Hello,

We build vending machines for arcades, cinemas and shopping centres, and sell them through dealers. We want a floor-standing machine that sells one flavour of soft-serve ice cream in a cup, with a choice of three dry toppings and a spoon. Nobody stands beside it. We expect to build 300 a year. It is a middle-priced product, so cost matters, but a dealer must be able to get spares quickly.

A sale is 80 g of ice cream, ready within a minute of payment. The filled cup can weigh up to 0.3 kg. We need 140 sales between refills. Our cups are 72 mm across the rim, 56 mm across the base and 48 mm high, and nest at 6.5 mm. Our spoons are flat, 88 x 18 x 2 mm.

The machine must stay within 1,350 mm wide, 1,150 mm deep and 2,050 mm high, and weigh under 400 kg empty, as two people roll it into place. Other machines may stand 50 mm from either side, with their fronts flush. The supply is 220 V, 60 Hz from a 16 A socket, through a lead with an IEC C19 connector; please stay within 2 kW.

The front carries a 43-inch landscape touchscreen, a card terminal and a coin acceptor, both on the MDB bus. The cash box should hold 1.5 litres of coins. People lean on the screen: allow for 500 N.

The mix must stay at 5 °C or below. An attendant washes the machine every day from the front. Whatever stirs, shapes or passes the mix should come out without tools; the rest is washed in place.

Children will reach in where the cup comes out. Nothing there may close on a finger with more than 40 N, and opening the machine must stop whatever moves within reach.

Regards

---

**What 140 sales ask for**

At 80 g each, 140 portions are 11.2 kg of mix, about 10 litres. They also need 140 cups and 140 spoons. The hopper holds 18 litres up to the top of its standpipe, so cups run out first. I take 160 cups and 160 spoons.

One stack of 140 cups would be 48 + 139 x 6.5 = 952 mm high. Over a cup drop at 987 mm its top stands at 1.94 m, with no room under a 2.05 m roof to drop in a fresh 302 mm sleeve. Four tubes of 40 on a turret stay below 1.33 m. A self-locking worm gearmotor brings the next tube over the drop.

**Getting one cup to every station**

The cup must visit the drop, the nozzle, three spouts and the customer's port. Front to back these lie between 100 and 400 mm behind the door's face. A second slide would need 300 mm of stroke and a rail always standing in the way. A 150 mm arm that swings 90° each way covers the same 300 mm and folds along the track. So the carrier has a traverse of 580 mm, a lift of 250 mm, the arm, and a spinner that turns the cup under the nozzle.

The carrier could stand in the cabinet, but then it would sit between the attendant and the freezer. I hang it in the door, and opening the door clears the way. The price is a heavy door, leads across the hinge, and stations that depend on how the door shuts.

- **Traverse:** a 1.2 N m stepper on a pulley of 11.5 mm pitch radius holds 105 N; 50 N is used at 200 mm/s. The few kilograms moved need only a few newtons to accelerate.
- **Lift:** arm, motors and cup weigh about 1.8 kg by estimate, so 18 N against 50 N available. On a 4 mm lead that is 18 x 4 / (2π) = 11.5 N mm at the screw before friction; a stepper of this size holds about 400 N mm.
- **Arm:** it swings level, so it only accelerates. About 0.6 kg at 150 mm, brought to 90°/s in 0.2 s, needs 0.11 N m of the gearmotor's 1.8 N m. Two 6804 bearings take the overhang.

The track, column and arm are laser-cut aluminium plate, drilled in jigs. Rails, screw and bearings are standard sizes that a dealer can buy.

**Freezing and stirring**

The hopper lies above a 240 mm stainless cylinder and feeds it by gravity, so there is no pump to wash. A beater with three acetal scrapers turns at 170 rpm and is sized for 38 N m, which is 676 W. A 0.75 kW motor at 1,700 rpm gives 4.2 N m; a 2:1 V-belt and a 5:1 gearbox make 42 N m, or about 38 N m after a tenth of losses. That leaves no reserve, so the torque that stiff product needs has to be measured before release. At the 60 N m peak the shaft's 14 mm square sees about 60,000 / (0.208 x 14³) = 105 MPa. Plain 304 yields in shear at about 118 MPa, so notch and fatigue at the square's foot have to be worked out, or a stronger steel chosen.

With the motor in line behind the gearbox, its 40 mm shaft and 237 mm body would end 1,142 mm behind the door's face. With panel and card terminal that breaks the 1,150 mm limit. The belt lets the motor hang under the deck instead.

Refrigerant runs round the cylinder between barrel and jacket, led by a wire helix. At 20 bar the 1.5 mm jacket carries 2 x 56.4 / 1.5 = 75 MPa, against 205 / 1.5 = 137 MPa allowed for 304; its ports and the barrel's buckling are still to be worked out. The hopper's floor has its own coil, followed by a regulator set to about -3 °C, so that the mix stays cold without freezing to the floor.

**Opening and shutting the flow**

An acetal piston in a 25 mm bore closes the outlet and pushes the last of the portion through the star nozzle. Its 35 mm stroke uncovers 16 of the outlet's 18 mm. Mix at 0.5 bar pushes with only 25 N, so most of the 300 N actuator is left for ring friction and stiff product. Its screw locks itself. If the mains fail, a capacitor buffer shuts the valve.

**The port and small fingers**

The cup rises through the floor of a closed niche, and the holder fills most of that hole. An aluminium shutter slides down to open. With its rack it weighs about 0.7 kg, or 7 N. The gearmotor could push 1 N m / 14 mm = 71 N, too much for a finger, so its current limit is set to 30 N. A light sensor watches the closing edge.

**Cabinet, door and air**

The frame is welded 38.1 mm square tube with powder-coated sheet skins. At 300 a year, laser cutting, folding and welding need no dedicated dies. Of our own pieces only the spoon pocket and the port liner, which the customer sees and touches, are moulded.

The door weighs about 83 kg by estimate. On pins 1,733 mm apart that gives 83 x 9.81 x 583 / 1,733 = 274 N sideways at each. The pins sit behind the door's edge, so it swings only about 16 mm past the side before it is clear of the neighbour's front.

The sides stay blank. Air enters low in the back through a filter, and leaves through louvres higher up and through the floor. Wings and a roof shut compressor, belt and warm air off from the food.

**Power and leads**

2 kW at 220 V is 9.1 A, or about 11 A with the motors' reactive current, inside the 16 A supply. A residual-current breaker, contactors and supplies sit in a box in the left wing, behind the door. Two supply leads and an earth strap hang in a loop at the hinge; two cable chains feed the carrier. The door switch cuts the drives within reach, except that a draw valve caught open first runs shut, in at most 35 / 25 = 1.4 s. The beater may run on, as its belt is shut in the bay, but a reed switch stops it when the head comes off.

**Building and washing it**

Cabinet and door are welded and coated first. Cylinder and hopper are welded, leak-tested and foamed as one block. The freezer is built on its own frame, slid in from the front and bolted to the floor; the last refrigerant joints are brazed after that. The finished door then drops onto its pins, and the back closes last.

For washing, a quick-release pin frees the piston, four hand nuts free the head, and the beater draws out forwards with its seal. Feed tube and paddle lift out of the hopper.

**Check against the brief**

- **Size:** met: 1,220 mm wide (1,248 with the rear castors swung outward), 1,850 high and 1,023 mm deep from card terminal to louvres, without the mains connector.
- **Mass:** 300 to 335 kg by estimate; to be weighed.
- **Supply:** a C20 inlet takes your C19 lead. About 2 kW by estimate, right at the limit; to be tested. If it is more, the compressor must rest during a draw.
- **140 sales:** met for mix, cups and spoons, at 160. If every customer picks the same topping, its 1.1 litre canister gives only 8 ml each.
- **One minute:** moves add up to about 20 s and the draw is estimated at 25 s; to be tested, as is the 80 g portion.
- **0.3 kg cup:** met by the drives, as worked above; sag at the cup is to be tested.
- **Screen, payment, cups and spoons:** met for payment, both on MDB, for 72 mm cups in 74 mm tubes and 88 mm spoons in a 91.6 mm magazine. The screen is ordered as 43 inches, but its picture is drawn 918 x 532 mm, or 41.8 inches; it must be redrawn from the maker's sheet.
- **Coins:** met, 1.87 litres.
- **500 N on the screen:** to be tested. A door rail alone bends 0.7 mm, but the load reaches it through the door's 1.5 mm skin. If that gives, the screen's brackets must be tied to the door's frame.
- **Mix at 5 °C:** to be tested.
- **Washing without tools:** missed in two places. The nozzle's four screws need a hex key, and the passage from hopper to cylinder is welded in and has to be brushed. Knurled thumb screws must replace the four. Even flat heads, 3.5 mm high, would end only 0.15 mm above the raised cup's rim, so how high the cup may rise has to be worked out. May the passage stay, as a part that is washed in place?
- **Finger force:** set to 30 N at the shutter. The lift can push harder, so the controls keep the whole carrier still while the port is open; to be tested. The spoon pusher gives 0.5 N m / 12 mm = 42 N at mid-stroke, and more at stall and near the stroke's ends, where a current limit alone can't cap it. Whether a finger can reach it from the pocket has to be worked out; if one can, it needs a guard.
- **Stop on opening:** missed for up to 1.4 s, while an open draw valve runs shut; the other drives within reach stop, which is to be tested. An electric bolt, fed from the buffer too, must keep the door locked until the valve is shut, and open when it has no current. Where it catches the lock, and how its coil is switched and wired, has to be worked out.
- **Neighbours at 50 mm:** met; the door takes 16 mm of that.
- **Spares:** met for motors, guides, bearings and belts, which are catalogue parts; scrapers, head and circuit boards must come from our own stock.
- **Cost:** not costed; that must be done before release.

Three more points need attention. The machine stands free, and the open door's edge reaches 1.23 m ahead of the front castors, so nobody may hang on it; stability needs a test. A wheel under the door's free edge, set just clear of the floor at each site, must catch the load; how the door carries it has to be worked out. The filter is behind, so cleaning it means rolling the machine out. Can you accept that, or must it move to the front? There is no pasteurising or rinsing, so hygiene rests on cold and the daily wash. The controls refuse sales once either probe reads above 5 °C, until the attendant has replaced the mix and both read 5 °C or less again.

The model that follows doesn't yet have the door's wheel and bolt, the thumb screws or the screen's true size. All of these must be in before you release it for building.

design.py (build123d, millimetres) builds the pieces and their assembly, and ends with product, the parts list, where each made piece names the folder of its shop programs. Its other words: bodies: what moves as one, the first standing still; joins: how the copies of a body hold; joints: a tree, each at 0 in the pose drawn; stops: copies that meet at the end of a range; loops: pins that close a linkage; couples: gears, screws, belts and cables; cables: drawn only; order: each copy with the way it comes from, and how far; show: about six seconds of the product at work; along: threaded on before the wire is fixed; yearly: how many are made in a year; spec: the ratings, loads, sizes and flows of such a product; drives: what moves each axis; tools: tool points with their payload; unit: two parts of one bought reducer or screw. Part 1 of 9:

FILE: design.py
"""Soft-serve ice cream vending machine: a gravity-fed freezer in a welded cabinet, and a four-axis cup carrier in the door."""
import math

from build123d import *


# Sheet and plate as stocked, with the inside radius that each is folded to.
T09, T12, T15, T30, T48, T64, T95, T127 = 0.91, 1.21, 1.52, 3.04, 4.76, 6.35, 9.53, 12.7
BEND_R = {T09: 1, T12: 1.5, T15: 1.6, T30: 4}
CORNER_GAP, WELD_GAP = 0.1, 0.2  # between a pan's walls; round sawn tube that is welded in
CLEAR = {3: 3.4, 4: 4.5, 5: 5.5, 6: 6.6, 8: 9}  # clearance holes by thread
CLINCH_HOLE = 6.4  # for M5 self-clinching nuts
SUNK_4 = 9  # countersink for ISO 10642 M4
PILOT = 3.8  # for 4.8 mm thread-forming screws in tube walls
X, Y, Z = Vector(1, 0, 0), Vector(0, 1, 0), Vector(0, 0, 1)
CUT = Mode.SUBTRACT

# Standard parts
COLLAR_H, BUFFER, FLAT_SENSOR_H, FLAT_SENSOR_EYE, BARREL_L = 8, 15, 8, 12, 30
SMALL_WASHER = (6, 0.5)  # captive on M3 screws
BUSH_D = 10  # plastic bushes for 8 mm shafts
PULLEY_HUB, BELT_BACK, IDLER_FLANGE = 7, 1.2, 0.8
BALL_BORE, BALL_D, BALL_W, BALL_SPLIT = 20, 32, 7, 23.8  # sealed ball bearing 6804
BALL_SEAT = BALL_D - 0.02  # N7
SPUR_HOLES = [(13.423, 0.75), (-13.423, 0.75), (0, -22.5)]  # three of the six M3 in a 37 mm gearmotor
WORM_HOLES = [(-35, -15), (13, -15), (-35, 15), (13, 15)]  # M4 in a worm gearmotor

# Cabinet
WIDTH, DEPTH, HEIGHT, SKIRT = 1220, 980, 1850, 90  # SKIRT: air under the body
EDGE_R = 45  # the two front edges
CASTOR_H, CASTOR_PITCH, CASTOR_PLATE, WHEEL_D, WHEEL_TRAIL = 82, 58, 6, 50, 49
CASTORS = [(-480, 68), (480, 68), (-550, 880), (550, 880)]
DOOR_DEPTH, SEAM = 60, 3
TUBE, TUBE_WALL, TUBE_R = 38.1, 2, 3  # frame
FRAME_FRONT, FRAME_BACK = 72, DEPTH - T12
FRAME_LOW, FRAME_HIGH, FRAME_SIDE = CASTOR_H + T64, HEIGHT - T12, WIDTH / 2 - T12
POST_X, POST_L = FRAME_SIDE - TUBE / 2, FRAME_HIGH - FRAME_LOW
CROSS_L, SIDE_L = 2 * (FRAME_SIDE - TUBE), FRAME_BACK - FRAME_FRONT - 2 * TUBE
FLOOR_Z = FRAME_LOW + TUBE + T15  # top of the floor
BODY_H, BODY_MID = HEIGHT - SKIRT, (HEIGHT + SKIRT) / 2
SIDE_RETURN, BACK_SCREW_X, BACK_SCREW_Z = 15, 583, [BODY_MID + 410 * k for k in range(-2, 3)]
LOUVRE = (100, 20, 9)  # length, width, height
LOUVRE_AT, LOUVRE_PITCH, LOUVRE_COUNT = (0, 1130), (110, 26), (8, 8)  # warm air leaves under the machine bay's roof
INTAKE_AT, INTAKE_SLOT, INTAKE_PITCH, INTAKE_COUNT = (60, 303), (100, 8), (106, 13), (3, 21)  # air for the condenser
INTAKE_FRAME, INTAKE_BAND = (340, 309), 12  # foam between back and condenser, so that the fan draws only fresh air
INLET_AT, BACK_EARTH, FLOOR_EARTH, SWITCH_PILOT = (-450, 250), (-500, 250), (-250, 590), 2.8
SWITCH_Z = [1196, 1218]  # door switch on the lock post
# Two wings and a roof, with fascia and splash panel, shut compressor, belt and warm air off from the food
BAY_TOP, BAY_LAP, BAY_FLANGE, BAY_PLAY, WING_WAYS = 1270, 10, 15, 2, [(-535, 900), (541, 1100)]
SIDE_SEAL, SIDE_SEAL_Z = [(0, -38), (2, -38), (2, -24), (16, -2), (16, 0), (14.5, 0), (0, -23)], (130, 1780)  # from stile and post
FILTER_T = 3  # the intake's filter is taken off from outside
# The door turns on two pins behind its left edge
HINGE, HINGE_PIN, DOOR_SWING = (-583, 30), 12, 110
HINGE_ARM, HINGE_BUSH, STOP_BAR, STOP_BACK = 10, 16, (15.875, 9.525), -25
DOOR_CAP_Z = [110, HEIGHT - 2 - T48]  # undersides
DOOR_CAP_BACK, BUSH_RIM = 57, 2
HINGE_PIN_L, KEEPER_D = 20, 30  # the keeper on the lower pin leaves the door 0.5 of lift

# The front: middles as (x, z), sizes as (width, height)
SCREEN_Z, SCREEN, SCREEN_R, SCREEN_PROUD, PICTURE = 1385, (1010, 606), 20, 22, (918, 532)
SCREEN_CASE, SCREEN_BACK, SCREEN_SCREWS = (970, 566), 45, (455, [-170, 0, 170])
TERMINAL_AT, TERMINAL = (85, 966), (92, 108)
TERMINAL_SCREWS, TERMINAL_SPIGOT = (64, 80), (80, 84)
COIN_AT, COIN = (242, 942), (88, 152)
COIN_BOLTS = [(-35, 64), (35, 64), (-35, -45), (35, -45)]
CREDIT_AT, CREDIT, CREDIT_STUDS = (380, 1002), (110, 28), [(-49, 0), (49, 0)]
LOCK_AT, LOCK, LOCK_AXIS, LOCK_SCREWS = (524, 978), (38, 118), 44, [(0, 10), (0, -45)]
POCKET_AT, POCKET, POCKET_R, POCKET_PROUD, POCKET_MOUTH = (105, 803), (130, 80), 22, 6, (104, 54, 10)
POCKET_PILOT, POCKET_SCREW_HOLE, POCKET_DEPTH = 1.7, 2.5, 12
POCKET_SCREWS, FLAP_AXIS, FLAP_L, FLAP_T, FLAP_SWING, FLAP_PIN_SEAT = [(-60, 0), (60, 0)], (15, -4.3), 41.4, 2.5, 90, 2
MOULD_WALL, DRAFT = 2.5, 1
PORT_AT, PORT_RIM, PORT_MOUTH, RIM_T = (337, 770), (276, 152, 84), (228, 114, 66), 8  # the third size: radius of the ends
RIM_SCREWS, RIM_HOLE_L, LUG_T, LAMP_WAY, LAMP_GROOVE = (140, 140), 6.5, 3.5, 64, (4, 9, 2.5)
TONGUE_SQUARE, LOCK_SPINDLE_D, LOCK_BARREL_D = (12, T95 - 0.15), 17, 24  # the square: across, long
TONGUE_LOBES, TONGUE_RAMP = [(0, 0, 17), (58, -24, 7), (64, 0, 9)], (-8, 10)  # the ramp starts at this y and falls 4 at this angle

# The door's frame
DOOR_TUBE = (25.4, 50.8)
DOOR_BACK = T15 + DOOR_TUBE[1]
STILE_X, STILE_TOP = WIDTH / 2 - EDGE_R - DOOR_TUBE[0] / 2, 1780
DOOR_RAIL_L = 2 * STILE_X - DOOR_TUBE[0]
SERVICE_RAIL_Z, DOOR_RAIL_Z = [405, 865], [1055, STILE_TOP - DOOR_TUBE[0] / 2]
TRACK_ARM_X, TRACK_ARM_L, TRACK_SCREW_Y, SOCKET_WAY = [-190, PORT_AT[0]], 235, [180, 274], 13

# Port and shutter
PORT_PLATE_X, PORT_PLATE_STEP, PORT_SCREW_X = (140, 510), (164, 720), [176, 490]  # above the step the spoons' chute passes
PORT_BOX, PORT_FLOOR_HOLE = (236, 130, 100), 80
PORT_EYES = [(100, -35), (65, 42)]  # y, and z from the port's middle: one sees the cup, the other fingers that the rising shutter would meet
SHUTTER_X, SHUTTER_H, SHUTTER_TRAVEL, SHUTTER_PLAY = (190, 474), 190, 170, 0.3
SHUTTER_TOP = SERVICE_RAIL_Z[1] - DOOR_TUBE[0] / 2
SHUTTER_Y = DOOR_BACK - SHUTTER_PLAY  # its back
MODULE, PINION_TEETH, BACKLASH, RACK = 1, 28, 0.15, (12.7, 12.7)
RACK_LINE, PINION_Z, PINION_W, PINION_OUT, PINION_HUB, SHUTTER_SHAFT_L = 197, 672, 7, 11.5, (20, 8), 25  # the pinion runs ahead of the guide
PINION_X = RACK_LINE - MODULE * PINION_TEETH / 2
RACK_SCREWS = [(6.5, y) for y in (-75, 0, 75)]
GUIDE_W, GUIDE_LIP = 23, 5
GUIDE_L, GUIDE_T, GUIDE_Z, GUIDE_SCREWS = 356, 8, PINION_Z, [(-9, y) for y in (-165, -55, 55, 165)]  # unbroken over the whole travel
SHUTTER_SENSORS = [(466, SHUTTER_TOP - 10), (466, SHUTTER_TOP - SHUTTER_TRAVEL - SHUTTER_H + 6)]
SHUTTER_STOP = (PORT_AT[0], SHUTTER_TOP - SHUTTER_TRAVEL - SHUTTER_H - BUFFER / 2)
CASH_TRAY, CASH_TRAY_AT, CASH_BOX = (108, 232, 18, 155), (133, 694), (98, 220, 90)  # 1.9 litres, beside the niche; the tray's fourth size is the wall that is welded on
COIN_EXIT, COIN_CHUTE, COIN_SLOPE = (86, 118), (34, 20, 34, 80), 30  # the chute: width, walls, length above and below the tray's wall

# Spoon dispenser. Places count from the pocket's middle across, and from the top of the deck
SPOON, SPOONS, SPOON_GATE, SPOON_Y = (88, 18, 2), 160, 2.8, 90.25
SPOON_DECK, SPOON_DECK_Z, SPOON_DECK_SCREWS, SPOON_DROP = ((-62, 62), (16, 168)), SERVICE_RAIL_Z[1] + DOOR_TUBE[0] / 2 + T30, [(-40, 44), (40, 44)], (55.5, 77)
MAGAZINE_TUBE, MAGAZINE_LIP = (94, 22, 340), 14
CRANK_Y, CRANK_R, CRANK_Z, CRANK_PIN = 128, 12, 8.5, (4, 30)
PUSHER, PUSHER_PLAY, PUSHER_GUIDE, SPOON_POSTS, SPOON_POST_L = (66, 64), 0.3, (18, 62, 134), (84, 44), 20  # the guide: width, length, middle
SPOON_SENSOR = (-FLAT_SENSOR_EYE, CRANK_Y - CRANK_R - 7.5)
CHUTE_W, CHUTE_FRONT, WELL_APEX, WELL_SLOPE = 112, 6, (24, 760), 37  # the well lies under the flap's sweep

# Cup carrier: traverse, lift, arm and spinner. Places count from the arm's pivot
TRACK_Y, TRAVERSE, LIFT, ARM_L, ARM_SWING, PIVOT_OFF = 250, (-230, 350), 250, 150, 90, 60
TRACK_LOW = SERVICE_RAIL_Z[0] + DOOR_TUBE[0] / 2
TRACK_TOP = TRACK_LOW + T127
# Ball guides. Rail: length, width, height, waist, pitch, holes, hole, counterbore, its depth. Carriage: length, width, height, gap, pitch, thread, its depth
LONG_RAIL, LONG_CARRIAGE = (640, 15, 15, 11, 60, 11, 4.5, 7.5, 5.3), (61.4, 34, 28, 4.3, 26, 4, 5)
LIFT_RAIL, LIFT_CARRIAGE = (308, 15, 10, 12.6, 40, 8, 3.5, 6, 4.5), (58.8, 32, 16, 4, 25, 3, 4)
CARRIAGE_X = -25
LONG_RAIL_X = CARRIAGE_X + sum(TRAVERSE) / 2
TRAVERSE_STOPS = [(CARRIAGE_X + end + s * (LONG_CARRIAGE[0] + BUFFER) / 2, -12) for end, s in zip(TRAVERSE, (-1, 1))]
DRIVE_PULLEY, IDLER, BELT_TAKE_UP = (-330, -45), (399, -45), 1.5  # the motor slides so far each way to tension the belt
TRAVERSE_TEETH, TRAVERSE_PITCH, TRAVERSE_BELT_W, TRAVERSE_PULLEY_Z = 24, 3, 9, TRACK_LOW + 8  # HTD 3M
TRAVERSE_SENSOR = (-268, 22)
FOOT_Z = TRACK_TOP + LONG_CARRIAGE[2]
CLAMP_SCREWS, CLAMP_LOW, CLAMP_PINCH = [(CARRIAGE_X + dx, -26.5) for dx in (-13, 13)], FOOT_Z - 25.4, [(-6, 16), (6, 16)]
CLAMP_REBATE, JAW, JAW_GROOVE = 11, (22.225, T64), (2, 1.3)
COLUMN_W, COLUMN_X, COLUMN_SCREW_Y = 60, -PIVOT_OFF - T95 / 2, [-20, 20]
LEAD_SCREW, LEAD, NUT_SEAT = (-36, 40), 4, 207
LIFT_MOTOR_Z = FOOT_Z + 400
COLUMN_LOW, COLUMN_HIGH = FOOT_Z + T95, LIFT_MOTOR_Z - T64
SHELF_Z, LIFT_CARRIAGE_UP = 512, 32
LIFT_RAIL_Z = SHELF_Z + LIFT_CARRIAGE_UP + LIFT / 2
LIFT_STOPS = [LIFT_RAIL_Z + s * (LIFT + LIFT_CARRIAGE[0] + BUFFER) / 2 for s in (-1, 1)]
LIFT_SENSOR = (-21, 535)
BRACKET_X = LIFT_CARRIAGE[2] - PIVOT_OFF
PIVOT_H, PIVOT_SCREWS, PIVOT_SENSOR, HUB_H, HUB_SET, HUB_SCREW_R, HUB_BORE_L = 27, [(-x, y) for x, y in WORM_HOLES], (FLAT_SENSOR_EYE, 26), 38, 6.5, 14.5, 16
ARM_FLAG = (21, 29.5)  # reach and height of the pin that the home sensor sees at the end of the swing toward the freezer
ARM_PILOT, PIVOT_BLOCK, BALL_SHOULDER, KEY_WAY = 12, ((-21, 43), (-22, 31)), 29, 7
PIVOT_SPIGOT, PIVOT_ROOM = (27, 2.9), 22  # the spigot's bore centres the housing on the gearmotor's boss
SPINNER_H, SPINNER_SCREWS = 9, [(-14.75, -13.423), (-14.75, 13.423), (-22.5, 0), (14, -15), (14, 15)]  # the first three enter the motor
HOLDER_D, HOLDER_FLOOR, HOLDER_H, HOLDER_SET, HOLDER_BORE_L = 70, 19, 35, 11.2, 16.5
HAND_OVER = 122  # the lift at which the holder fills the hole in the port's floor
# Cable chains. An end: length, width, height, floor, and the height of the chain's middle
CHAIN_END, CHAIN_SCREWS, CHAIN_R = (24, 20, 16, 1.5, 9.5), [(-6, 0), (6, 0)], 38
TRAVERSE_CHAIN, LIFT_CHAIN = (-92, -100), (-45, SHELF_Z + 26)  # the moving ends, as x and y, and as y and z; the fixed ones lie at the middle of the travel
TRAVERSE_CHAIN_FIXED, LIFT_CHAIN_FIXED = (TRAVERSE_CHAIN[0] + sum(TRAVERSE) / 2, TRAVERSE_CHAIN[1]), (LIFT_CHAIN[0], LIFT_CHAIN[1] + LIFT / 2)
CHAIN_SHELF_Z, CHAIN_BRACKET_SCREWS = TRACK_TOP + 2 * CHAIN_R, [(-12, 484), (12, 484)]
CUP_RIM, CUP_BASE, CUP_H, CUP_NEST, CUPS_A_STACK = 72, 56, 48, 6.5, 40

# Freezer. Places count from the middle of the cylinder's mouth
MOUTH = (60, 445, 950)
BAR, FRAME_X, FRAME_Y = 25.4, 240, [12.7, 492.7]  # square tube and the posts' middles
POST_LOW, POST_HIGH, DECK_TOP = FLOOR_Z + T48 - MOUTH[2], 340, -90
RAIL_Z = [-460, DECK_TOP - T48 - BAR / 2]
DECK_BACK, FOOT_OUT, DECK_WAYS, DECK_EARTH = 435, 42, [(-170, 135), (170, 85)], (-200, 200)
FOOT_BOLTS = [(MOUTH[0] + s * (FRAME_X + FOOT_OUT), MOUTH[1] + y) for y in (FRAME_Y[0], FRAME_Y[1] - 25) for s in (-1, 1)]
FASCIA_X, FASCIA_SCREW_Z, SPLASH_X, SPLASH_SCREW_Z = (-322, 456), [-65, 150, 320], (-265, 280), [-110, -350, -790]
UNIT_Y = 729
UNIT_BOLTS = [(MOUTH[0] + x, UNIT_Y + y) for y in (-200, 200) for x in (-195, 195)]
BARREL_D, BARREL_WALL, BARREL_LENGTH, JACKET_D = 101.6, 1.5, 240, 114.3  # 2.1 litres with the rear cover
COVER_Y, COVER_L, COVER_DEEP, SPIGOT = 236, 58, 44, (50, 10)
SEAL_W, SEAL_WALL, LEAK_ROOM, WEEP_Y, WEEP_TUBE, WEEP_LOW = 6, 4, 36, 288, (7.938, 1), -105  # what passes the rear seal runs out ahead of the gearbox
HOSE_D, HOSE_GRIP, HOSE_Z = 11, 14, -488  # the hose is pushed so far onto the weep tube, up through the deck
HELIX_WIRE, HELIX_PITCH, HELIX_TURNS, HELIX_Y = 4.2, 24, 6, 60
FLANGE, FLANGE_LAND, STUD_PITCH, FLANGE_SCREWS = 176, 138, 108, (60, 158)
LIQUID_D, SUCTION_D, PIPE_WALL, PIPE_X, PIPE_Y, OUTLET_Y = 6.35, 9.525, 0.8, 197, 42, 220
LIQUID_END_Z, SUCTION_END_Z, VALVE_Z, VALVE_L = FLOOR_Z + 80 - MOUTH[2], FLOOR_Z + 140 - MOUTH[2], -230, 72
JACKET_SOCKETS, JACKET_SOCKET_L = (9.525, 12.7), 14  # for inlet and outlet
JACKET_PORTS, FEED_WALL, FEED_HOLE, STANDPIPE_TUBE = (9.7, 12.9), 1.5, 3.5, (15.875, 3)
SOCKET, ELBOW = 6, 18  # depth of a brazed socket; an elbow's leg
VALVE_BODY, VALVE_SCREWS = (22, 2 * (PIPE_Y - BAR - T64), 56), [-18, 18]
CAPILLARY, CAPILLARY_X, CAPILLARY_Z = (2, 0.5), 262, VALVE_Z - 14  # outside and bore; it passes about 150 W of cooling
VESSEL_D, BULB, BULB_X, LAGGING = 40, (12, 60), -100, 9
HOPPER, HOPPER_Y, HOPPER_Z, HOPPER_R = (382, 262, 219), 175, 110, 20  # 18 litres up to the standpipe
HOPPER_TOP = HOPPER_Z + T12 + HOPPER[2]
NECK_WALL, NECK_BORE = 2, 16
NECK_Y, NECK_D, NECK_SEAT, FEED_D, STANDPIPE, STANDPIPE_Z, PROBE_AT = 260, 19.05, 52.5, 15.875, (95, 160), (78, 295), (-120, 160)
COIL, COIL_R = [(228, 75), (-160, 75), (-160, 120), (160, 120), (160, 200), (-228, 200)], 16
COIL_Z, REGULATOR_X = HOPPER_Z - LIQUID_D / 2, COIL[-1][0] + SOCKET - ELBOW - 12
FOAM_W, FOAM_STEM, FOAM_LOW, FOAM_HIGH, FOAM_BACK = 430, 164, 80, 320, 330
STEM_BACK, TOP_LAP = COVER_Y + COVER_L, 10  # the casing's top laps the bay's roof by so much
LID_FOAM, LID_SKIRT, LID_HANDLE = 20, 7, (110, 38, 14)  # the handle: span, height, bend
SHAFT_8 = 7.938
SMALL_TEETH, SMALL_PITCH, SMALL_BELT_W, SMALL_BELT_C = 18, 3, 9, 60  # HTD 3M
AGITATOR_MOTOR = (STANDPIPE[0] + SMALL_BELT_C, STANDPIPE[1], 51)
AGITATOR_SCREWS = [(213, STANDPIPE[1] + dy) for dy in (-22, 8)]
PADDLE_SEAT, PADDLE_SLOT = 18, (3.3, 6)  # the slot's floor over the upper bush; its width and depth
PADDLE_LOW, PADDLE_SLEEVE = HOPPER_Z + 7, (19.05, 1.2, 30)  # the sleeve runs on the standpipe and takes the side load off the slot
BEATER_ROD, NOSE, SPIDER_Y, SPIDER_HUB = 15.875, 13, [3, 60, 224], 47
BLADE_BAR_R, SCRAPER_R, SCRAPER_L, SCRAPER_T, SCRAPER_END = 38, 49.25, 24, 5, 242  # SCRAPER_L: from the bar's middle to the edge
SCRAPER_SOCKET, SCRAPER_BACK, SCRAPER_BARB, SCRAPER_HOOK, SCRAPER_LIFT = (8.1, 12), 7, 0.75, 10, 0.7  # SCRAPER_LIFT: how far the spiders let it swing inward
PUSHER_W, PUSHER_CORE, PUSHER_PITCH = 23.812, (47.625, 1.5), 47
FLIGHT_R, FLIGHT_PITCH, FLIGHT_TURNS, FLIGHT_START, DRIVE_SHAFT_Y, SQUARE = 27.5, 64, 2.5, 38, 255, 14
HEAD, HEAD_T, HEAD_BOSS, PISTON_OFF, PISTON_BORE, DRAW = 136, 22, (50, 69), 45, 25, 35
GASKET, GASKET_GROOVE, HEAD_MAGNET = (106, 4), (5.2, 3.2), (24, 8)
NOSE_BORE, OUTLET, MAGNET, HEAD_R, NOZZLE_THREAD_L, RING_LEAD_IN = 16, (18, 38), (6, 12), 8, 14, 1.5
STAR_EYE, STAR_RAY, STAR_T, NOZZLE_BORE, NOZZLE_SPIGOT = 10, (10.5, 3.5), 2.5, 22, 2
PISTON_SOCKET, RING_GROOVE, PIN_HOLE = (12.2, 16), (19.2, 4.8), 6.1
COVER_BORES, DRIVE_SOCKET, SQUARE_L = (13, 19.5, 5.1, 8.1, 6), (16, 15), 30.5
NOZZLE_L, NOZZLE_PITCH, PISTON_L, PISTON_RINGS, PISTON_PIN_Z, EYE_Z, EYE_W = 5, 28, 168, [10, 83], 159, 369, 13.8
ACTUATOR_SCREWS = [(x, y) for x in (-20, -44) for y in (-12, 12)]
GEARBOX_Y, GEARBOX_BOLTS, GEAR_RATIO = (296, 420), [(x, y) for y in (340, 395) for x in (-68, 68)], 5
V_PULLEYS, V_BELT_Y, V_BELT_C, MOTOR_SHOULDER = (75, 150), 455, 232, 435  # section A
MOTOR_FEET = 80 - V_BELT_C
MOTOR_BOLTS = [(x, MOTOR_SHOULDER - dy) for dy in (50, 150) for x in (-62.5, 62.5)]  # IEC frame 80 B3
MOTOR_STUDS, PAD_H = [(x, y) for y in (275, 388) for x in (-102, 102)], 8
DRIP_TRAY_X, DRIP_TRAY, DRIP_TRAY_Z, DRIP_FALL, DRAIN = (-260, 450), (140, 28, 45), -570, 2, (16, 20)  # under the nozzle and all three spouts; it falls to the drain at its back
TRAY_ARM_SCREW_Z, TRAY_ARM_OFF = [-590, -615], 16

# Cup magazine. Places count from the middle of the drop hole, under the deck
DROP, TURRET_R, CUP_DECK_R, CUP_DECK_SCREW = (-140, 370, 987), 85, 120, (190, 22)
SCROLL_PITCH, SCROLL_D, SCROLL_ROOT, SCROLL_L, SCROLL_GROOVE, SCROLL_BORE, SCROLL_LAST = 67.5, 27, 22, 26, 4, 8, 10
SCROLL_ENDS, SCROLL_CUTTER = [(0, -5, 19), (SCROLL_L - 1.5, 268, 310)], 4.763  # the thread's feather ends are cut away: height and angles
SCROLL_SET = SCROLL_LAST + CUP_NEST + SCROLL_GROOVE / 2
SCROLL_DROP, SCROLL_PIN, AXLE = 1.2, (3, 18, 10.5), (100, 2.5)  # the cross pin: size, length, and reach from the axis; the axle: length, and its top
SEPARATOR_GAP, SEPARATOR_POSTS = 70, [(-58, 54), (58, 54), (-32, -53), (32, -53)]
SEPARATOR_MOTOR = (-SCROLL_PITCH / 2 - SMALL_BELT_C, SCROLL_PITCH / 2)
# The separator's sensor sees the long set screw of the motor's pulley, the turret's the tips of the disc's screws.
SEPARATOR_SENSOR, SENSOR_SPACER = (SEPARATOR_MOTOR[0] + FLAT_SENSOR_EYE, SEPARATOR_MOTOR[1] + 17.5), 3
TURRET_SENSOR_R, TURRET_SENSOR_ANGLE, SMALL_GROMMET = 25, 225, 10
CUP_TUBE, CUP_TUBE_Z, DISC_T, DISC_Z, DISC_SCREW_R, TURRET_SET = (80, 3), (4, 330), 5, [19, 305], 18, 6.5
# Toppings
TOPPING_X, AUGER_Z, CANISTER_BACK, CANISTER_FLOOR, SPOUT_Y, CANISTER_SCREW = [350, 414, 478], 965, 436, 22, 325, 50
TOPPING_SHELF_SCREWS = [(335, 920), (493, 920)]
# Sensors and cable ways in the fascia, from the cylinder's mouth
HEAD_SENSOR, CUP_SENSOR, FASCIA_WAYS = (76, HEAD_MAGNET[0] - FLAT_SENSOR_EYE), (DROP[0] + 24 - MOUTH[0], -82), [(-295, -20), (120, 60)]

# Electrics
BOARD, BOARD_R, BOARD_HOLES, BOARD_LIFT = (160, 100, 1.6), 3, (150, 90), 8
POWER_AT, POWER_BOX, POWER_LIP, POWER_SCREWS, POWER_POSTS = (-400, 620), (370, 420, 90), 24, (300, 446), (346, 392)  # let into the left wing
SUPPLIES, POWER_BOARD_AT, DIN_RAIL, DIN_SCREW_X = [(-55, -140), (-55, -18)], (112, -60), (0, 150, 330), [-158, 158]
DIN_X = {"breaker": -131, "filter": -88, "compressor": -41, "beater": 6, "transducer": 40, "terminals": 67, "fuse": 93, "buffer": 126}
POWER_WAYS = [(x, 62) for x in (70, 110, 150)] + [(x, -178) for x in (75, 115, 155)]
STOP_AT, STOP_HOLE = (-450, 1000), 22.3  # the stop button, over the main switch
CONTROL_X, CONTROL_BOX, CONTROL_SCREWS, CONTROL_POSTS = -380, (290, 490, 50), (250, SERVICE_RAIL_Z[1] - SERVICE_RAIL_Z[0]), (200, 416)
CONTROL_BOARD_AT, COMPUTER_AT, COMPUTER_SCREWS = (0, -90), (0, 110), [(-100, 0), (100, 0)]
POWER_EARTH, CONTROL_EARTH = (20, 70), (110, -150)
CONTROL_WAYS, GROMMET = [-190, -90, 10, 190], 25  # in the wall toward the lock; one more, low down, toward the hinge

# Condensing unit, as sold
CONDENSING_UNIT_W = 420  # frame width, across the air
CONDENSING_UNIT_D = 460  # frame depth, along the air
CONDENSING_UNIT_H = 330  # height
CONDENSING_UNIT_HX = 390  # between the mounting holes across the air
CONDENSING_UNIT_HY = 400  # between the mounting holes along the air
CONDENSING_UNIT_HOLE = 8.5  # mounting hole
CONDENSING_UNIT_FAN = 254  # fan diameter
CONDENSING_UNIT_POT_A = 235  # compressor pot across the air
CONDENSING_UNIT_POT_B = 180  # compressor pot along the air
CONDENSING_UNIT_POT_H = 220  # compressor pot's height
CONDENSING_UNIT_SUCTION = 9.5  # suction tube
CONDENSING_UNIT_LIQUID = 6.4  # liquid tube

# Beater motor, as sold
IEC_MOTOR_FOOT_H = 80  # shaft height
IEC_MOTOR_FOOT_A = 125  # foot holes' spacing across the shaft
IEC_MOTOR_FOOT_B = 100  # foot holes' spacing along the shaft
IEC_MOTOR_FOOT_C = 50  # shaft's shoulder to the first foot holes
IEC_MOTOR_FOOT_K = 10  # foot holes
IEC_MOTOR_FOOT_HA = 10  # foot thickness
IEC_MOTOR_FOOT_D = 19  # shaft diameter
IEC_MOTOR_FOOT_E = 40  # shaft length from its shoulder
IEC_MOTOR_FOOT_F = 6  # key width
IEC_MOTOR_FOOT_GA = 21.5  # shaft's underside to the key's top
IEC_MOTOR_FOOT_KEY = 30  # key length
IEC_MOTOR_FOOT_TAP = 6  # centre thread in the shaft's end
IEC_MOTOR_FOOT_AC = 156  # housing diameter over the fins
IEC_MOTOR_FOOT_LB = 237  # length behind the shaft's shoulder
IEC_MOTOR_FOOT_AD = 124  # axis to the top of the terminal box
IEC_MOTOR_FOOT_BOX = 98  # terminal box width and length

# Traverse motor, as sold
STEPPER_NEMA_S = 56.4  # side of the square flange
STEPPER_NEMA_L = 56  # body length behind the flange's face
STEPPER_NEMA_P = 47.14  # pitch of the four screw holes
STEPPER_NEMA_HOLE = 5.1  # screw hole: thread's diameter (NEMA 8 to 17, tapped) or through hole (23, 34)
STEPPER_NEMA_DEEP = 5  # depth of the screw hole
STEPPER_NEMA_PILOT = 38.1  # centring boss's diameter
STEPPER_NEMA_PH = 1.6  # centring boss's height
STEPPER_NEMA_D = 8  # shaft diameter
STEPPER_NEMA_SL = 21  # shaft's length from the flange's face
STEPPER_NEMA_FLAT = 7.5  # from the flat, or the keyway's floor, to the shaft's far side; equal to D if round
STEPPER_NEMA_CUT = 8  # width of the flat or keyway
STEPPER_NEMA_CL = 15  # length of the flat or keyway from the shaft's end
STEPPER_NEMA_FRONT = 5  # front end cap's thickness
STEPPER_NEMA_REAR = 14  # rear end cap's thickness
STEPPER_NEMA_CH = 4  # chamfer of the four corners
STEPPER_NEMA_HEAD = 4.8  # room cut in the corners for screw heads, radius; 0 if the holes are tapped
STEPPER_NEMA_WIRE = 1.5  # lead's outer diameter

# Lift motor, as sold
STEPPER_SCREW_S = 42.3  # side of the square flange
STEPPER_SCREW_L = 48  # body length behind the flange's face
STEPPER_SCREW_P = 31  # pitch of the four screw holes
STEPPER_SCREW_HOLE = 3  # tapped screw hole's thread
STEPPER_SCREW_DEEP = 4.5  # depth of the screw hole
STEPPER_SCREW_PILOT = 22  # centring boss's diameter
STEPPER_SCREW_PH = 2  # centring boss's height
STEPPER_SCREW_D = 8  # screw's outer diameter
STEPPER_SCREW_SL = 400  # screw's length from the flange's face
STEPPER_SCREW_FRONT = 8  # front end cap's thickness
STEPPER_SCREW_REAR = 9  # rear end cap's thickness
STEPPER_SCREW_CH = 4.5  # chamfer of the four corners
STEPPER_SCREW_NUT = 22  # nut flange's diameter
STEPPER_SCREW_NT = 3.5  # nut flange's thickness
STEPPER_SCREW_NB = 10.2  # nut barrel's diameter
STEPPER_SCREW_NL = 15  # nut's whole length
STEPPER_SCREW_NP = 16  # circle of the nut's four screw holes
STEPPER_SCREW_NH = 3.5  # nut's screw hole

# 37 mm gearmotors, as sold
GEAR_MOTOR_SPUR_D = 37  # gearbox diameter
GEAR_MOTOR_SPUR_GEARS = 24  # gearbox length
GEAR_MOTOR_SPUR_CAN = 34.5  # motor diameter
GEAR_MOTOR_SPUR_CAN_L = 30.8  # motor length behind the gearbox
GEAR_MOTOR_SPUR_OFF = 7  # shaft from the gearbox's middle
GEAR_MOTOR_SPUR_SHAFT = 6  # shaft diameter
GEAR_MOTOR_SPUR_FLAT = 5.5  # shaft over its flat
GEAR_MOTOR_SPUR_SHAFT_L = 21  # shaft's end from the front
GEAR_MOTOR_SPUR_FLAT_L = 12  # length of the flat
GEAR_MOTOR_SPUR_BOSS = 12  # boss round the shaft, diameter
GEAR_MOTOR_SPUR_BOSS_H = 6  # boss height
GEAR_MOTOR_SPUR_RING = 31  # circle of the six M3 threads, diameter
GEAR_MOTOR_SPUR_ENCODER = 0  # length of the encoder, 0 without

# Worm gearmotors, as sold
WORM_GEAR_MOTOR_BOX_L = 58  # gearbox length
WORM_GEAR_MOTOR_BOX_W = 40  # gearbox width
WORM_GEAR_MOTOR_BOX_H = 33  # gearbox height
WORM_GEAR_MOTOR_END = 18  # from the shaft to the gearbox's far end
WORM_GEAR_MOTOR_MOTOR = 31.5  # motor diameter
WORM_GEAR_MOTOR_MOTOR_L = 52  # motor length
WORM_GEAR_MOTOR_SHAFT = 8  # output shaft's diameter
WORM_GEAR_MOTOR_OUT = 15  # shaft beyond the mounting face
WORM_GEAR_MOTOR_FLAT = 7  # shaft across its flat
WORM_GEAR_MOTOR_FLAT_L = 12  # length of the flat
WORM_GEAR_MOTOR_BACK = 0  # shaft beyond the other side (0 = one shaft end)
WORM_GEAR_MOTOR_BOSS = 13  # diameter of the bush round the shaft
WORM_GEAR_MOTOR_BOSS_H = 1  # height of that bush
WORM_GEAR_MOTOR_HX = 48  # fixing holes, along the gearbox
WORM_GEAR_MOTOR_HY = 30  # fixing holes, across
WORM_GEAR_MOTOR_SCREW = 4  # fixing thread, metric coarse
WORM_GEAR_MOTOR_DEEP = 6  # depth of the thread

# Hand nuts, as sold
STAR_KNOB_D = 40  # diameter over the lobes
STAR_KNOB_H = 26  # height
STAR_KNOB_HUB = 14  # hub diameter
STAR_KNOB_HUB_H = 13  # hub's face to the lobes' underside
STAR_KNOB_THREAD = 8  # thread diameter
STAR_KNOB_PITCH = 1.25  # thread pitch
STAR_KNOB_INSERT = 10.5  # diameter of the steel moulded in
STAR_KNOB_STUD = 0  # stud length below the hub (0: threaded bush)
STAR_KNOB_BORE = 14  # thread depth of the bush (in a knob with a stud: depth of its anchor)

# Power supplies, as sold
POWER_SUPPLY_ENCLOSED_L = 215  # length
POWER_SUPPLY_ENCLOSED_W = 115  # width
POWER_SUPPLY_ENCLOSED_H = 30  # height
POWER_SUPPLY_ENCLOSED_HOLES = [[-75.0, -25.0], [-75.0, 25.0], [75.0, -25.0], [75.0, 25.0]]  # threaded holes in the base, x and y
POWER_SUPPLY_ENCLOSED_THREAD = 4  # their thread
POWER_SUPPLY_ENCLOSED_SCREW_IN = 4  # how deep a screw may enter the base
POWER_SUPPLY_ENCLOSED_ENDS = 9  # screw terminals
POWER_SUPPLY_ENCLOSED_PITCH = 9.5  # terminals, centre to centre
POWER_SUPPLY_ENCLOSED_STEP = 17  # length of the terminals' end
POWER_SUPPLY_ENCLOSED_VENTS = [23, 12]  # ventilation holes along and across
POWER_SUPPLY_ENCLOSED_VENT_X = -8.5  # middle of the ventilation holes
POWER_SUPPLY_ENCLOSED_FAN = []  # fan diameter; none if it cools by itself

# Mains inlet, IEC 60320 C20, as sold
INLET_FLANGE, INLET_T, INLET_CUT, INLET_SCREWS, INLET_BEHIND = (53, 34), 3, (32.5, 25), [(-21, 0), (21, 0)], 22
INLET_WELL, INLET_BLADES = (29, 21, 20), [(-6.5, -4), (6.5, -4), (0, 4)]
BOOT_WALL, BOOT_L = 1.4, 48

# Emergency stop button, 22 mm, as sold
STOP_D, STOP_L, STOP_COLLAR, STOP_HEAD, STOP_RISE, STOP_STEM, STOP_NUT = 22, 13, (29.5, 11), (40, 19), 39, 18, (29, 6)
STOP_DEEP, STOP_BLOCK, STOP_TERMINAL_Z = 47, (10, 38), -39


# ---------------------------------------------------------------- features that many pieces share
def at(x, y, z, up=Z, side=None):
    """A place whose z axis points along up."""
    return Plane((x, y, z), x_dir=side or (Y if abs(up.X) > 0.9 else X), z_dir=up).location


def grid(dx, dy, x=0, y=0):
    """The four corners of a hole pattern."""
    return [(x + i * dx / 2, y + j * dy / 2) for j in (-1, 1) for i in (-1, 1)]


def row(pitch, count, middle=0):
    return [middle + (k - (count - 1) / 2) * pitch for k in range(count)]


def polar(r, angle, x=0, y=0):
    return x + r * math.cos(math.radians(angle)), y + r * math.sin(math.radians(angle))


def block(xs, ys, zs, mode=Mode.ADD):
    with Locations(tuple(sum(span) / 2 for span in (xs, ys, zs))):
        Box(*(abs(b - a) for a, b in (xs, ys, zs)), mode=mode)


def rod(d, start, length, way=Z, mode=Mode.ADD):
    with Locations(at(*start, way)):
        Cylinder(d / 2, length, align=(Align.CENTER, Align.CENTER, Align.MIN), mode=mode)


def holes(d, points, depth, way=Z):
    """Holes from each point along way; a point without z lies on z = 0."""
    with Locations(*[at(*(*p, 0)[:3], way) for p in points]):
        Cylinder(d / 2, depth, align=(Align.CENTER, Align.CENTER, Align.MIN), mode=CUT)


def panel(xs, ys, r=0, z=0):
    """A rectangle with rounded corners, as a sketch at height z."""
    with BuildSketch(Plane.XY.offset(z)) as sketch:
        with Locations((sum(xs) / 2, sum(ys) / 2)):
            RectangleRounded(xs[1] - xs[0], ys[1] - ys[0], r) if r else Rectangle(xs[1] - xs[0], ys[1] - ys[0])
    return sketch.sketch


def pad(w, h, r=0, z=0, x=0, y=0):
    return panel((x - w / 2, x + w / 2), (y - h / 2, y + h / 2), r, z)


def figure(points, r=0, plane=Plane.XY):
    """A closed outline through the points, its corners rounded by r, as a sketch."""
    with BuildSketch(plane) as sketch:
        with BuildLine():
            Polyline(*points, close=True)
        make_face()
        if r:
            fillet(sketch.vertices(), r)
    return sketch.sketch


def turned(profile):
    """Revolves an outline of (diameter, z) about z."""
    revolve(figure([(d / 2, z) for d, z in profile], plane=Plane.XZ), Axis.Z)


def wrap(circles, z=0):
    """The outline stretched round circles (x, y, r) that are listed anticlockwise, as a sketch."""
    spans = []
    for (x0, y0, r0), (x1, y1, r1) in zip(circles, circles[1:] + circles[:1]):
        normal = math.degrees(math.atan2(y1 - y0, x1 - x0) - math.acos((r0 - r1) / math.hypot(x1 - x0, y1 - y0)))
        spans.append((polar(r0, normal, x0, y0), polar(r1, normal, x1, y1), normal))
    with BuildSketch(Plane.XY.offset(z)) as sketch:
        with BuildLine():
            for (x, y, r), before, after in zip(circles, spans[-1:] + spans, spans):
                CenterArc((x, y), r, before[2], (after[2] - before[2]) % 360)
                Line(after[0], after[1])
        make_face()
    return sketch.sketch


def setback(t):
    """How far a fold reaches into the sheet, from the outer corner."""
    return BEND_R[t] + t


def fold(t, start, end, inward, up, height, r=None):
    """A square fold along the outer corner start to end: the sheet lies toward inward, the flange rises along up."""
    outer = (r or BEND_R[t]) + t
    with BuildSketch(Plane(start, x_dir=inward, z_dir=inward.cross(up))) as section:
        with Locations((outer, outer)):
            Circle(outer)
            Circle(outer - t, mode=CUT)
        Rectangle(outer, outer, align=Align.MIN, mode=Mode.INTERSECT)
        with Locations((0, outer)):
            Rectangle(t, height - outer, align=Align.MIN)
    run = Vector(end) - Vector(start)
    extrude(section.sketch, run.length, dir=run.normalized())


def pan(t, w, h, depth, back=None, lips=(), lip=0):
    """A floor w x h on z = 0 with four walls that close at the corners; the wall at +y may have a height of its own, and those at y * lips end in an outward lip."""
    x, y, low = w / 2 - setback(t), h / 2 - setback(t), setback(t) + t
    block((-x, x), (-y, y), (0, t))
    for s in (-1, 1):
        high = back if back and s > 0 else depth - setback(t) * (s in lips)
        fold(t, (s * w / 2, -y, 0), (s * w / 2, y, 0), X * -s, Z, depth)
        fold(t, (-x, s * h / 2, 0), (x, s * h / 2, 0), Y * -s, Z, high)
        block((s * w / 2, s * (w / 2 - t)), (t + CORNER_GAP - h / 2, h / 2 - t - CORNER_GAP), (low, depth))
        block((t + CORNER_GAP - w / 2, w / 2 - t - CORNER_GAP), (s * h / 2, s * (h / 2 - t)), (low, high - t * (s in lips)))
        if s in lips:
            fold(t, (-x, s * (h / 2 - t), depth), (x, s * (h / 2 - t), depth), -Z, Y * s, lip)


def channel(t, w, length, left, right=None):
    """A floor w wide on z = 0 that runs from y = 0 to length, with a wall at each side."""
    block((setback(t) - w / 2, w / 2 - setback(t)), (0, length), (0, t))
    for s, high in ((-1, left), (1, right or left)):
        fold(t, (s * w / 2, 0, 0), (s * w / 2, length, 0), X * -s, Z, high)


def box_tube(w, h, length):
    extrude(pad(w, h, TUBE_R), length)
    extrude(pad(w - 2 * TUBE_WALL, h - 2 * TUBE_WALL, TUBE_R - TUBE_WALL), length, mode=CUT)


def round_tube(d, wall, length):
    rod(d, (0, 0, 0), length)
    rod(d - 2 * wall, (0, 0, 0), length, mode=CUT)


def hexagon(flats, z, height, mode=Mode.ADD):
    extrude(figure([polar(flats / math.sqrt(3), 60 * k) for k in range(6)], plane=Plane.XY.offset(z)), height, dir=Z, mode=mode)


def wound(wire, radius, pitch, turns, wide=0):
    """A right-handed coil of round wire, or of flat bar so wide on edge, that starts on +x at z = 0."""
    path = Edge.make_helix(pitch, pitch / 2, radius)
    with BuildSketch(Plane.XZ) as section:
        with Locations((radius, 0)):
            Rectangle(wide, wire / (path % 0).Y) if wide else Ellipse(wire / 2, wire / 2 / (path % 0).Y)
    half = Solid.sweep(section.sketch.face(), Wire([path]), is_frenet=True)
    add([Pos(0, 0, k * pitch / 2) * Rot(0, 0, 180 * k) * half for k in range(round(2 * turns))])


def bent_tube(points, r, d, bore=0, mode=Mode.ADD):
    """A tube or rod through these corners, bent to r."""
    with BuildLine(mode=Mode.PRIVATE) as path:
        FilletPolyline(*points, radius=r)
    with BuildSketch(Plane(points[0], z_dir=Vector(points[1]) - Vector(points[0]))) as section:
        Circle(d / 2)
        if bore:
            Circle(bore / 2, mode=CUT)
    sweep(section.sketch, path.line, mode=mode)


# ---------------------------------------------------------------- standard parts
def make_cap_screw(d, length):
    head, key = {3: (5.5, 2.5), 4: (7, 3), 5: (8.5, 4), 6: (10, 5), 8: (13, 6)}[d]
    with BuildPart() as screw:
        turned([(0, -length), (0.8 * d, -length), (d, 0.1 * d - length), (d, 0), (head, 0), (head, d), (0, d)])
        hexagon(key, 0.45 * d, d, CUT)
    return screw.part


def make_washer_screw(length, washer):
    """An M3 cap screw whose captive washer stands on z = 0."""
    d, high = washer
    with BuildPart() as screw:
        add(Pos(0, 0, high) * make_cap_screw(3, length))
        rod(d, (0, 0, 0), high)
    return screw.part


def make_button_screw(d, length):
    head, key = {3: (5.7, 2), 4: (7.6, 2.5), 5: (9.5, 3), 6: (10.5, 4), 8: (14, 5)}[d]
    with BuildPart() as screw:
        turned([(0, -length), (0.8 * d, -length), (d, 0.1 * d - length), (d, 0), (head, 0), (head, 0.08 * d), (0.85 * head, 0.28 * d), (1.25 * key, 0.55 * d), (0, 0.55 * d)])
        hexagon(key, 0.2 * d, d, CUT)
    return screw.part


def make_sunk_screw(length):
    """ISO 10642, M4; the head's top lies on z = 0."""
    with BuildPart() as screw:
        turned([(0, -length), (3.2, -length), (4, 0.4 - length), (4, -2.48), (8.96, 0), (0, 0)])
        hexagon(2.5, -1.8, 2, CUT)
    return screw.part


def make_tapping_screw(d, length):
    head, high = {2.2: (4.2, 1.83), 3.5: (6.6, 2.9), 4.8: (9.1, 4)}[d]
    with BuildPart() as screw:
        turned([(0, -length), (0.5 * d, -length), (d, 0.4 * d - length), (d, 0), (head, 0), (head, high / 2), (0.7 * head, high), (0, high)])
        block((-d / 3, d / 3), (-0.3, 0.3), (high / 2, high), CUT)
        block((-0.3, 0.3), (-d / 3, d / 3), (high / 2, high), CUT)
    return screw.part


def make_hex_bolt(length):
    with BuildPart() as bolt:
        rod(8, (0, 0, -length), length)
        hexagon(13, 0, 5.3)
    return bolt.part


def make_nut(d, high=None):
    flats, usual = {3: (5.5, 2.4), 4: (7, 3.2), 5: (8, 4.7), 8: (13, 6.8)}[d]
    with BuildPart() as nut:
        hexagon(flats, 0, high or usual)
        holes(d, [(0, 0)], usual)
    return nut.part


def make_lock_nut(d):
    """ISO 7040, with a nylon ring."""
    flats, steel, high = {6: (10, 5.2, 7), 8: (13, 6.8, 9.2)}[d]
    with BuildPart() as nut:
        hexagon(flats, 0, steel)
        turned([(0, steel), (0.94 * flats, steel), (0.8 * flats, high), (0, high)])
        holes(d, [(0, 0)], high)
    return nut.part


def make_flange_nut():
    """DIN 6923, M5."""
    with BuildPart() as nut:
        hexagon(8, 0, 5)
        turned([(0, 0), (11.8, 0), (11.8, 1), (7.8, 1.9), (0, 1.9)])
        holes(5, [(0, 0)], 5)
    return nut.part


def make_clinch_nut():
    with BuildPart() as nut:
        turned([(5, -0.9), (CLINCH_HOLE, -0.9), (CLINCH_HOLE, 0), (8.7, 0), (8.7, 2), (5, 2)])
    return nut.part


def make_collar():
    """DIN 705 A 8, its set screw toward +y."""
    with BuildPart() as collar:
        round_tube(16, 4, COLLAR_H)
        holes(4, [(0, 0, COLLAR_H / 2)], 8, Y)
    return collar.part


def make_set_screw(d, length):
    with BuildPart() as screw:
        turned([(0, -length), (0.78 * d, -length), (d, 0.12 * d - length), (d, 0), (0, 0)])
        hexagon(d / 2, -0.45 * d, d, CUT)
    return screw.part


def make_stud(d, length):
    with BuildPart() as stud:
        rod(d, (0, 0, -length), length)
    return stud.part


def make_pin(d, length):
    with BuildPart() as pin:
        rod(d, (0, 0, 0), length)
        chamfer(pin.edges().filter_by(GeomType.CIRCLE), d / 16)
    return pin.part


def make_ring(bore, d, high):
    with BuildPart() as ring:
        round_tube(d, (d - bore) / 2, high)
    return ring.part


def make_o_ring(bore, cord):
    with BuildPart() as ring:
        Torus((bore + cord) / 2, cord / 2)
    return ring.part


def make_flanged_bush(bore, d, length, flange, rim):
    """The flange stands on z = 0 and the barrel points down."""
    with BuildPart() as bush:
        turned([(bore, -length), (d, -length), (d, 0), (flange, 0), (flange, rim), (bore, rim)])
    return bush.part


def make_standoff(length):
    """Hexagon standoff, M4 at both ends."""
    with BuildPart() as standoff:
        hexagon(7, 0, length)
        holes(4, [(0, 0, 0), (0, 0, length - 10)], 10)
    return standoff.part


def make_shoulder_screw(length):
    """ISO 7379, shoulder 6, thread M5; the shoulder stands on z = 0."""
    with BuildPart() as screw:
        turned([(0, -9.5), (5, -9.5), (5, 0), (6, 0), (6, length), (10, length), (10, length + 4.5), (0, length + 4.5)])
        hexagon(3, length + 2, 3, CUT)
    return screw.part


def make_buffer():
    with BuildPart() as buffer:
        rod(BUFFER, (0, 0, 0), BUFFER)
        rod(4, (0, 0, -6), 6)
    return buffer.part


def make_flat_sensor():
    """The screw stands at the origin and the lead leaves at -x; it senses through its side, near the other end."""
    with BuildPart() as sensor:
        extrude(panel((-8, 16), (-4, 4), 1), FLAT_SENSOR_H)
        holes(3.2, [(0, 0)], FLAT_SENSOR_H)
    return sensor.part


def make_barrel_sensor():
    """Threaded M8 x 1 all along; it looks along +z from z = 0."""
    with BuildPart() as sensor:
        turned([(0, -BARREL_L - 4), (5, -BARREL_L - 4), (5, -BARREL_L), (8, -BARREL_L), (8, 0), (0, 0)])
    return sensor.part


def make_toothed_pulley(teeth, pitch, bore, width, screw=True):
    """Hub on z = 0 with a set screw toward +y, the toothed rim between two flanges above it."""
    tip, flange = tip_d(teeth, pitch), 1 if screw else IDLER_FLANGE
    with BuildPart() as pulley:
        rod(tip, (0, 0, PULLEY_HUB), width + 1)
        holes(0.55 * pitch, [(*polar(tip / 2 - 0.1 * pitch, 360 * k / teeth), PULLEY_HUB) for k in range(teeth)], width + 1)
        rod(tip + 3.8, (0, 0, 0 if screw else PULLEY_HUB - flange), PULLEY_HUB if screw else flange)
        rod(tip + 3.8, (0, 0, PULLEY_HUB + width + 1), flange)
        holes(bore, [(0, 0)], 30)
        if screw:
            holes(3, [(0, 0, PULLEY_HUB / 2)], 20, Y)
    return pulley.part


def make_toothed_belt(centres, teeth, pitch, width):
    """The belt's back as it lies round equal pulleys; its teeth are left off."""
    r = tip_d(teeth, pitch) / 2 + 0.02
    with BuildPart() as belt:
        extrude(wrap([(x, y, r + BELT_BACK) for x, y in centres], PULLEY_HUB + 0.5), width)
        extrude(wrap([(x, y, r) for x, y in centres], PULLEY_HUB + 0.5), width, mode=CUT)
    return belt.part


def tip_d(teeth, pitch):
    return teeth * pitch / math.pi - 0.254 * pitch


def make_guide_rail(size):
    length, wide, high, waist, pitch, count, hole, head, sink = size
    with BuildPart() as rail:
        block((-length / 2, length / 2), (-wide / 2, wide / 2), (0, high))
        for s in (-1, 1):
            block((-length / 2, length / 2), (s * waist / 2, s * wide / 2), (0.5 * high, 0.75 * high), CUT)
        holes(hole, [(x, 0) for x in row(pitch, count)], high)
        holes(head, [(x, 0, high) for x in row(pitch, count)], sink, -Z)
    return rail.part
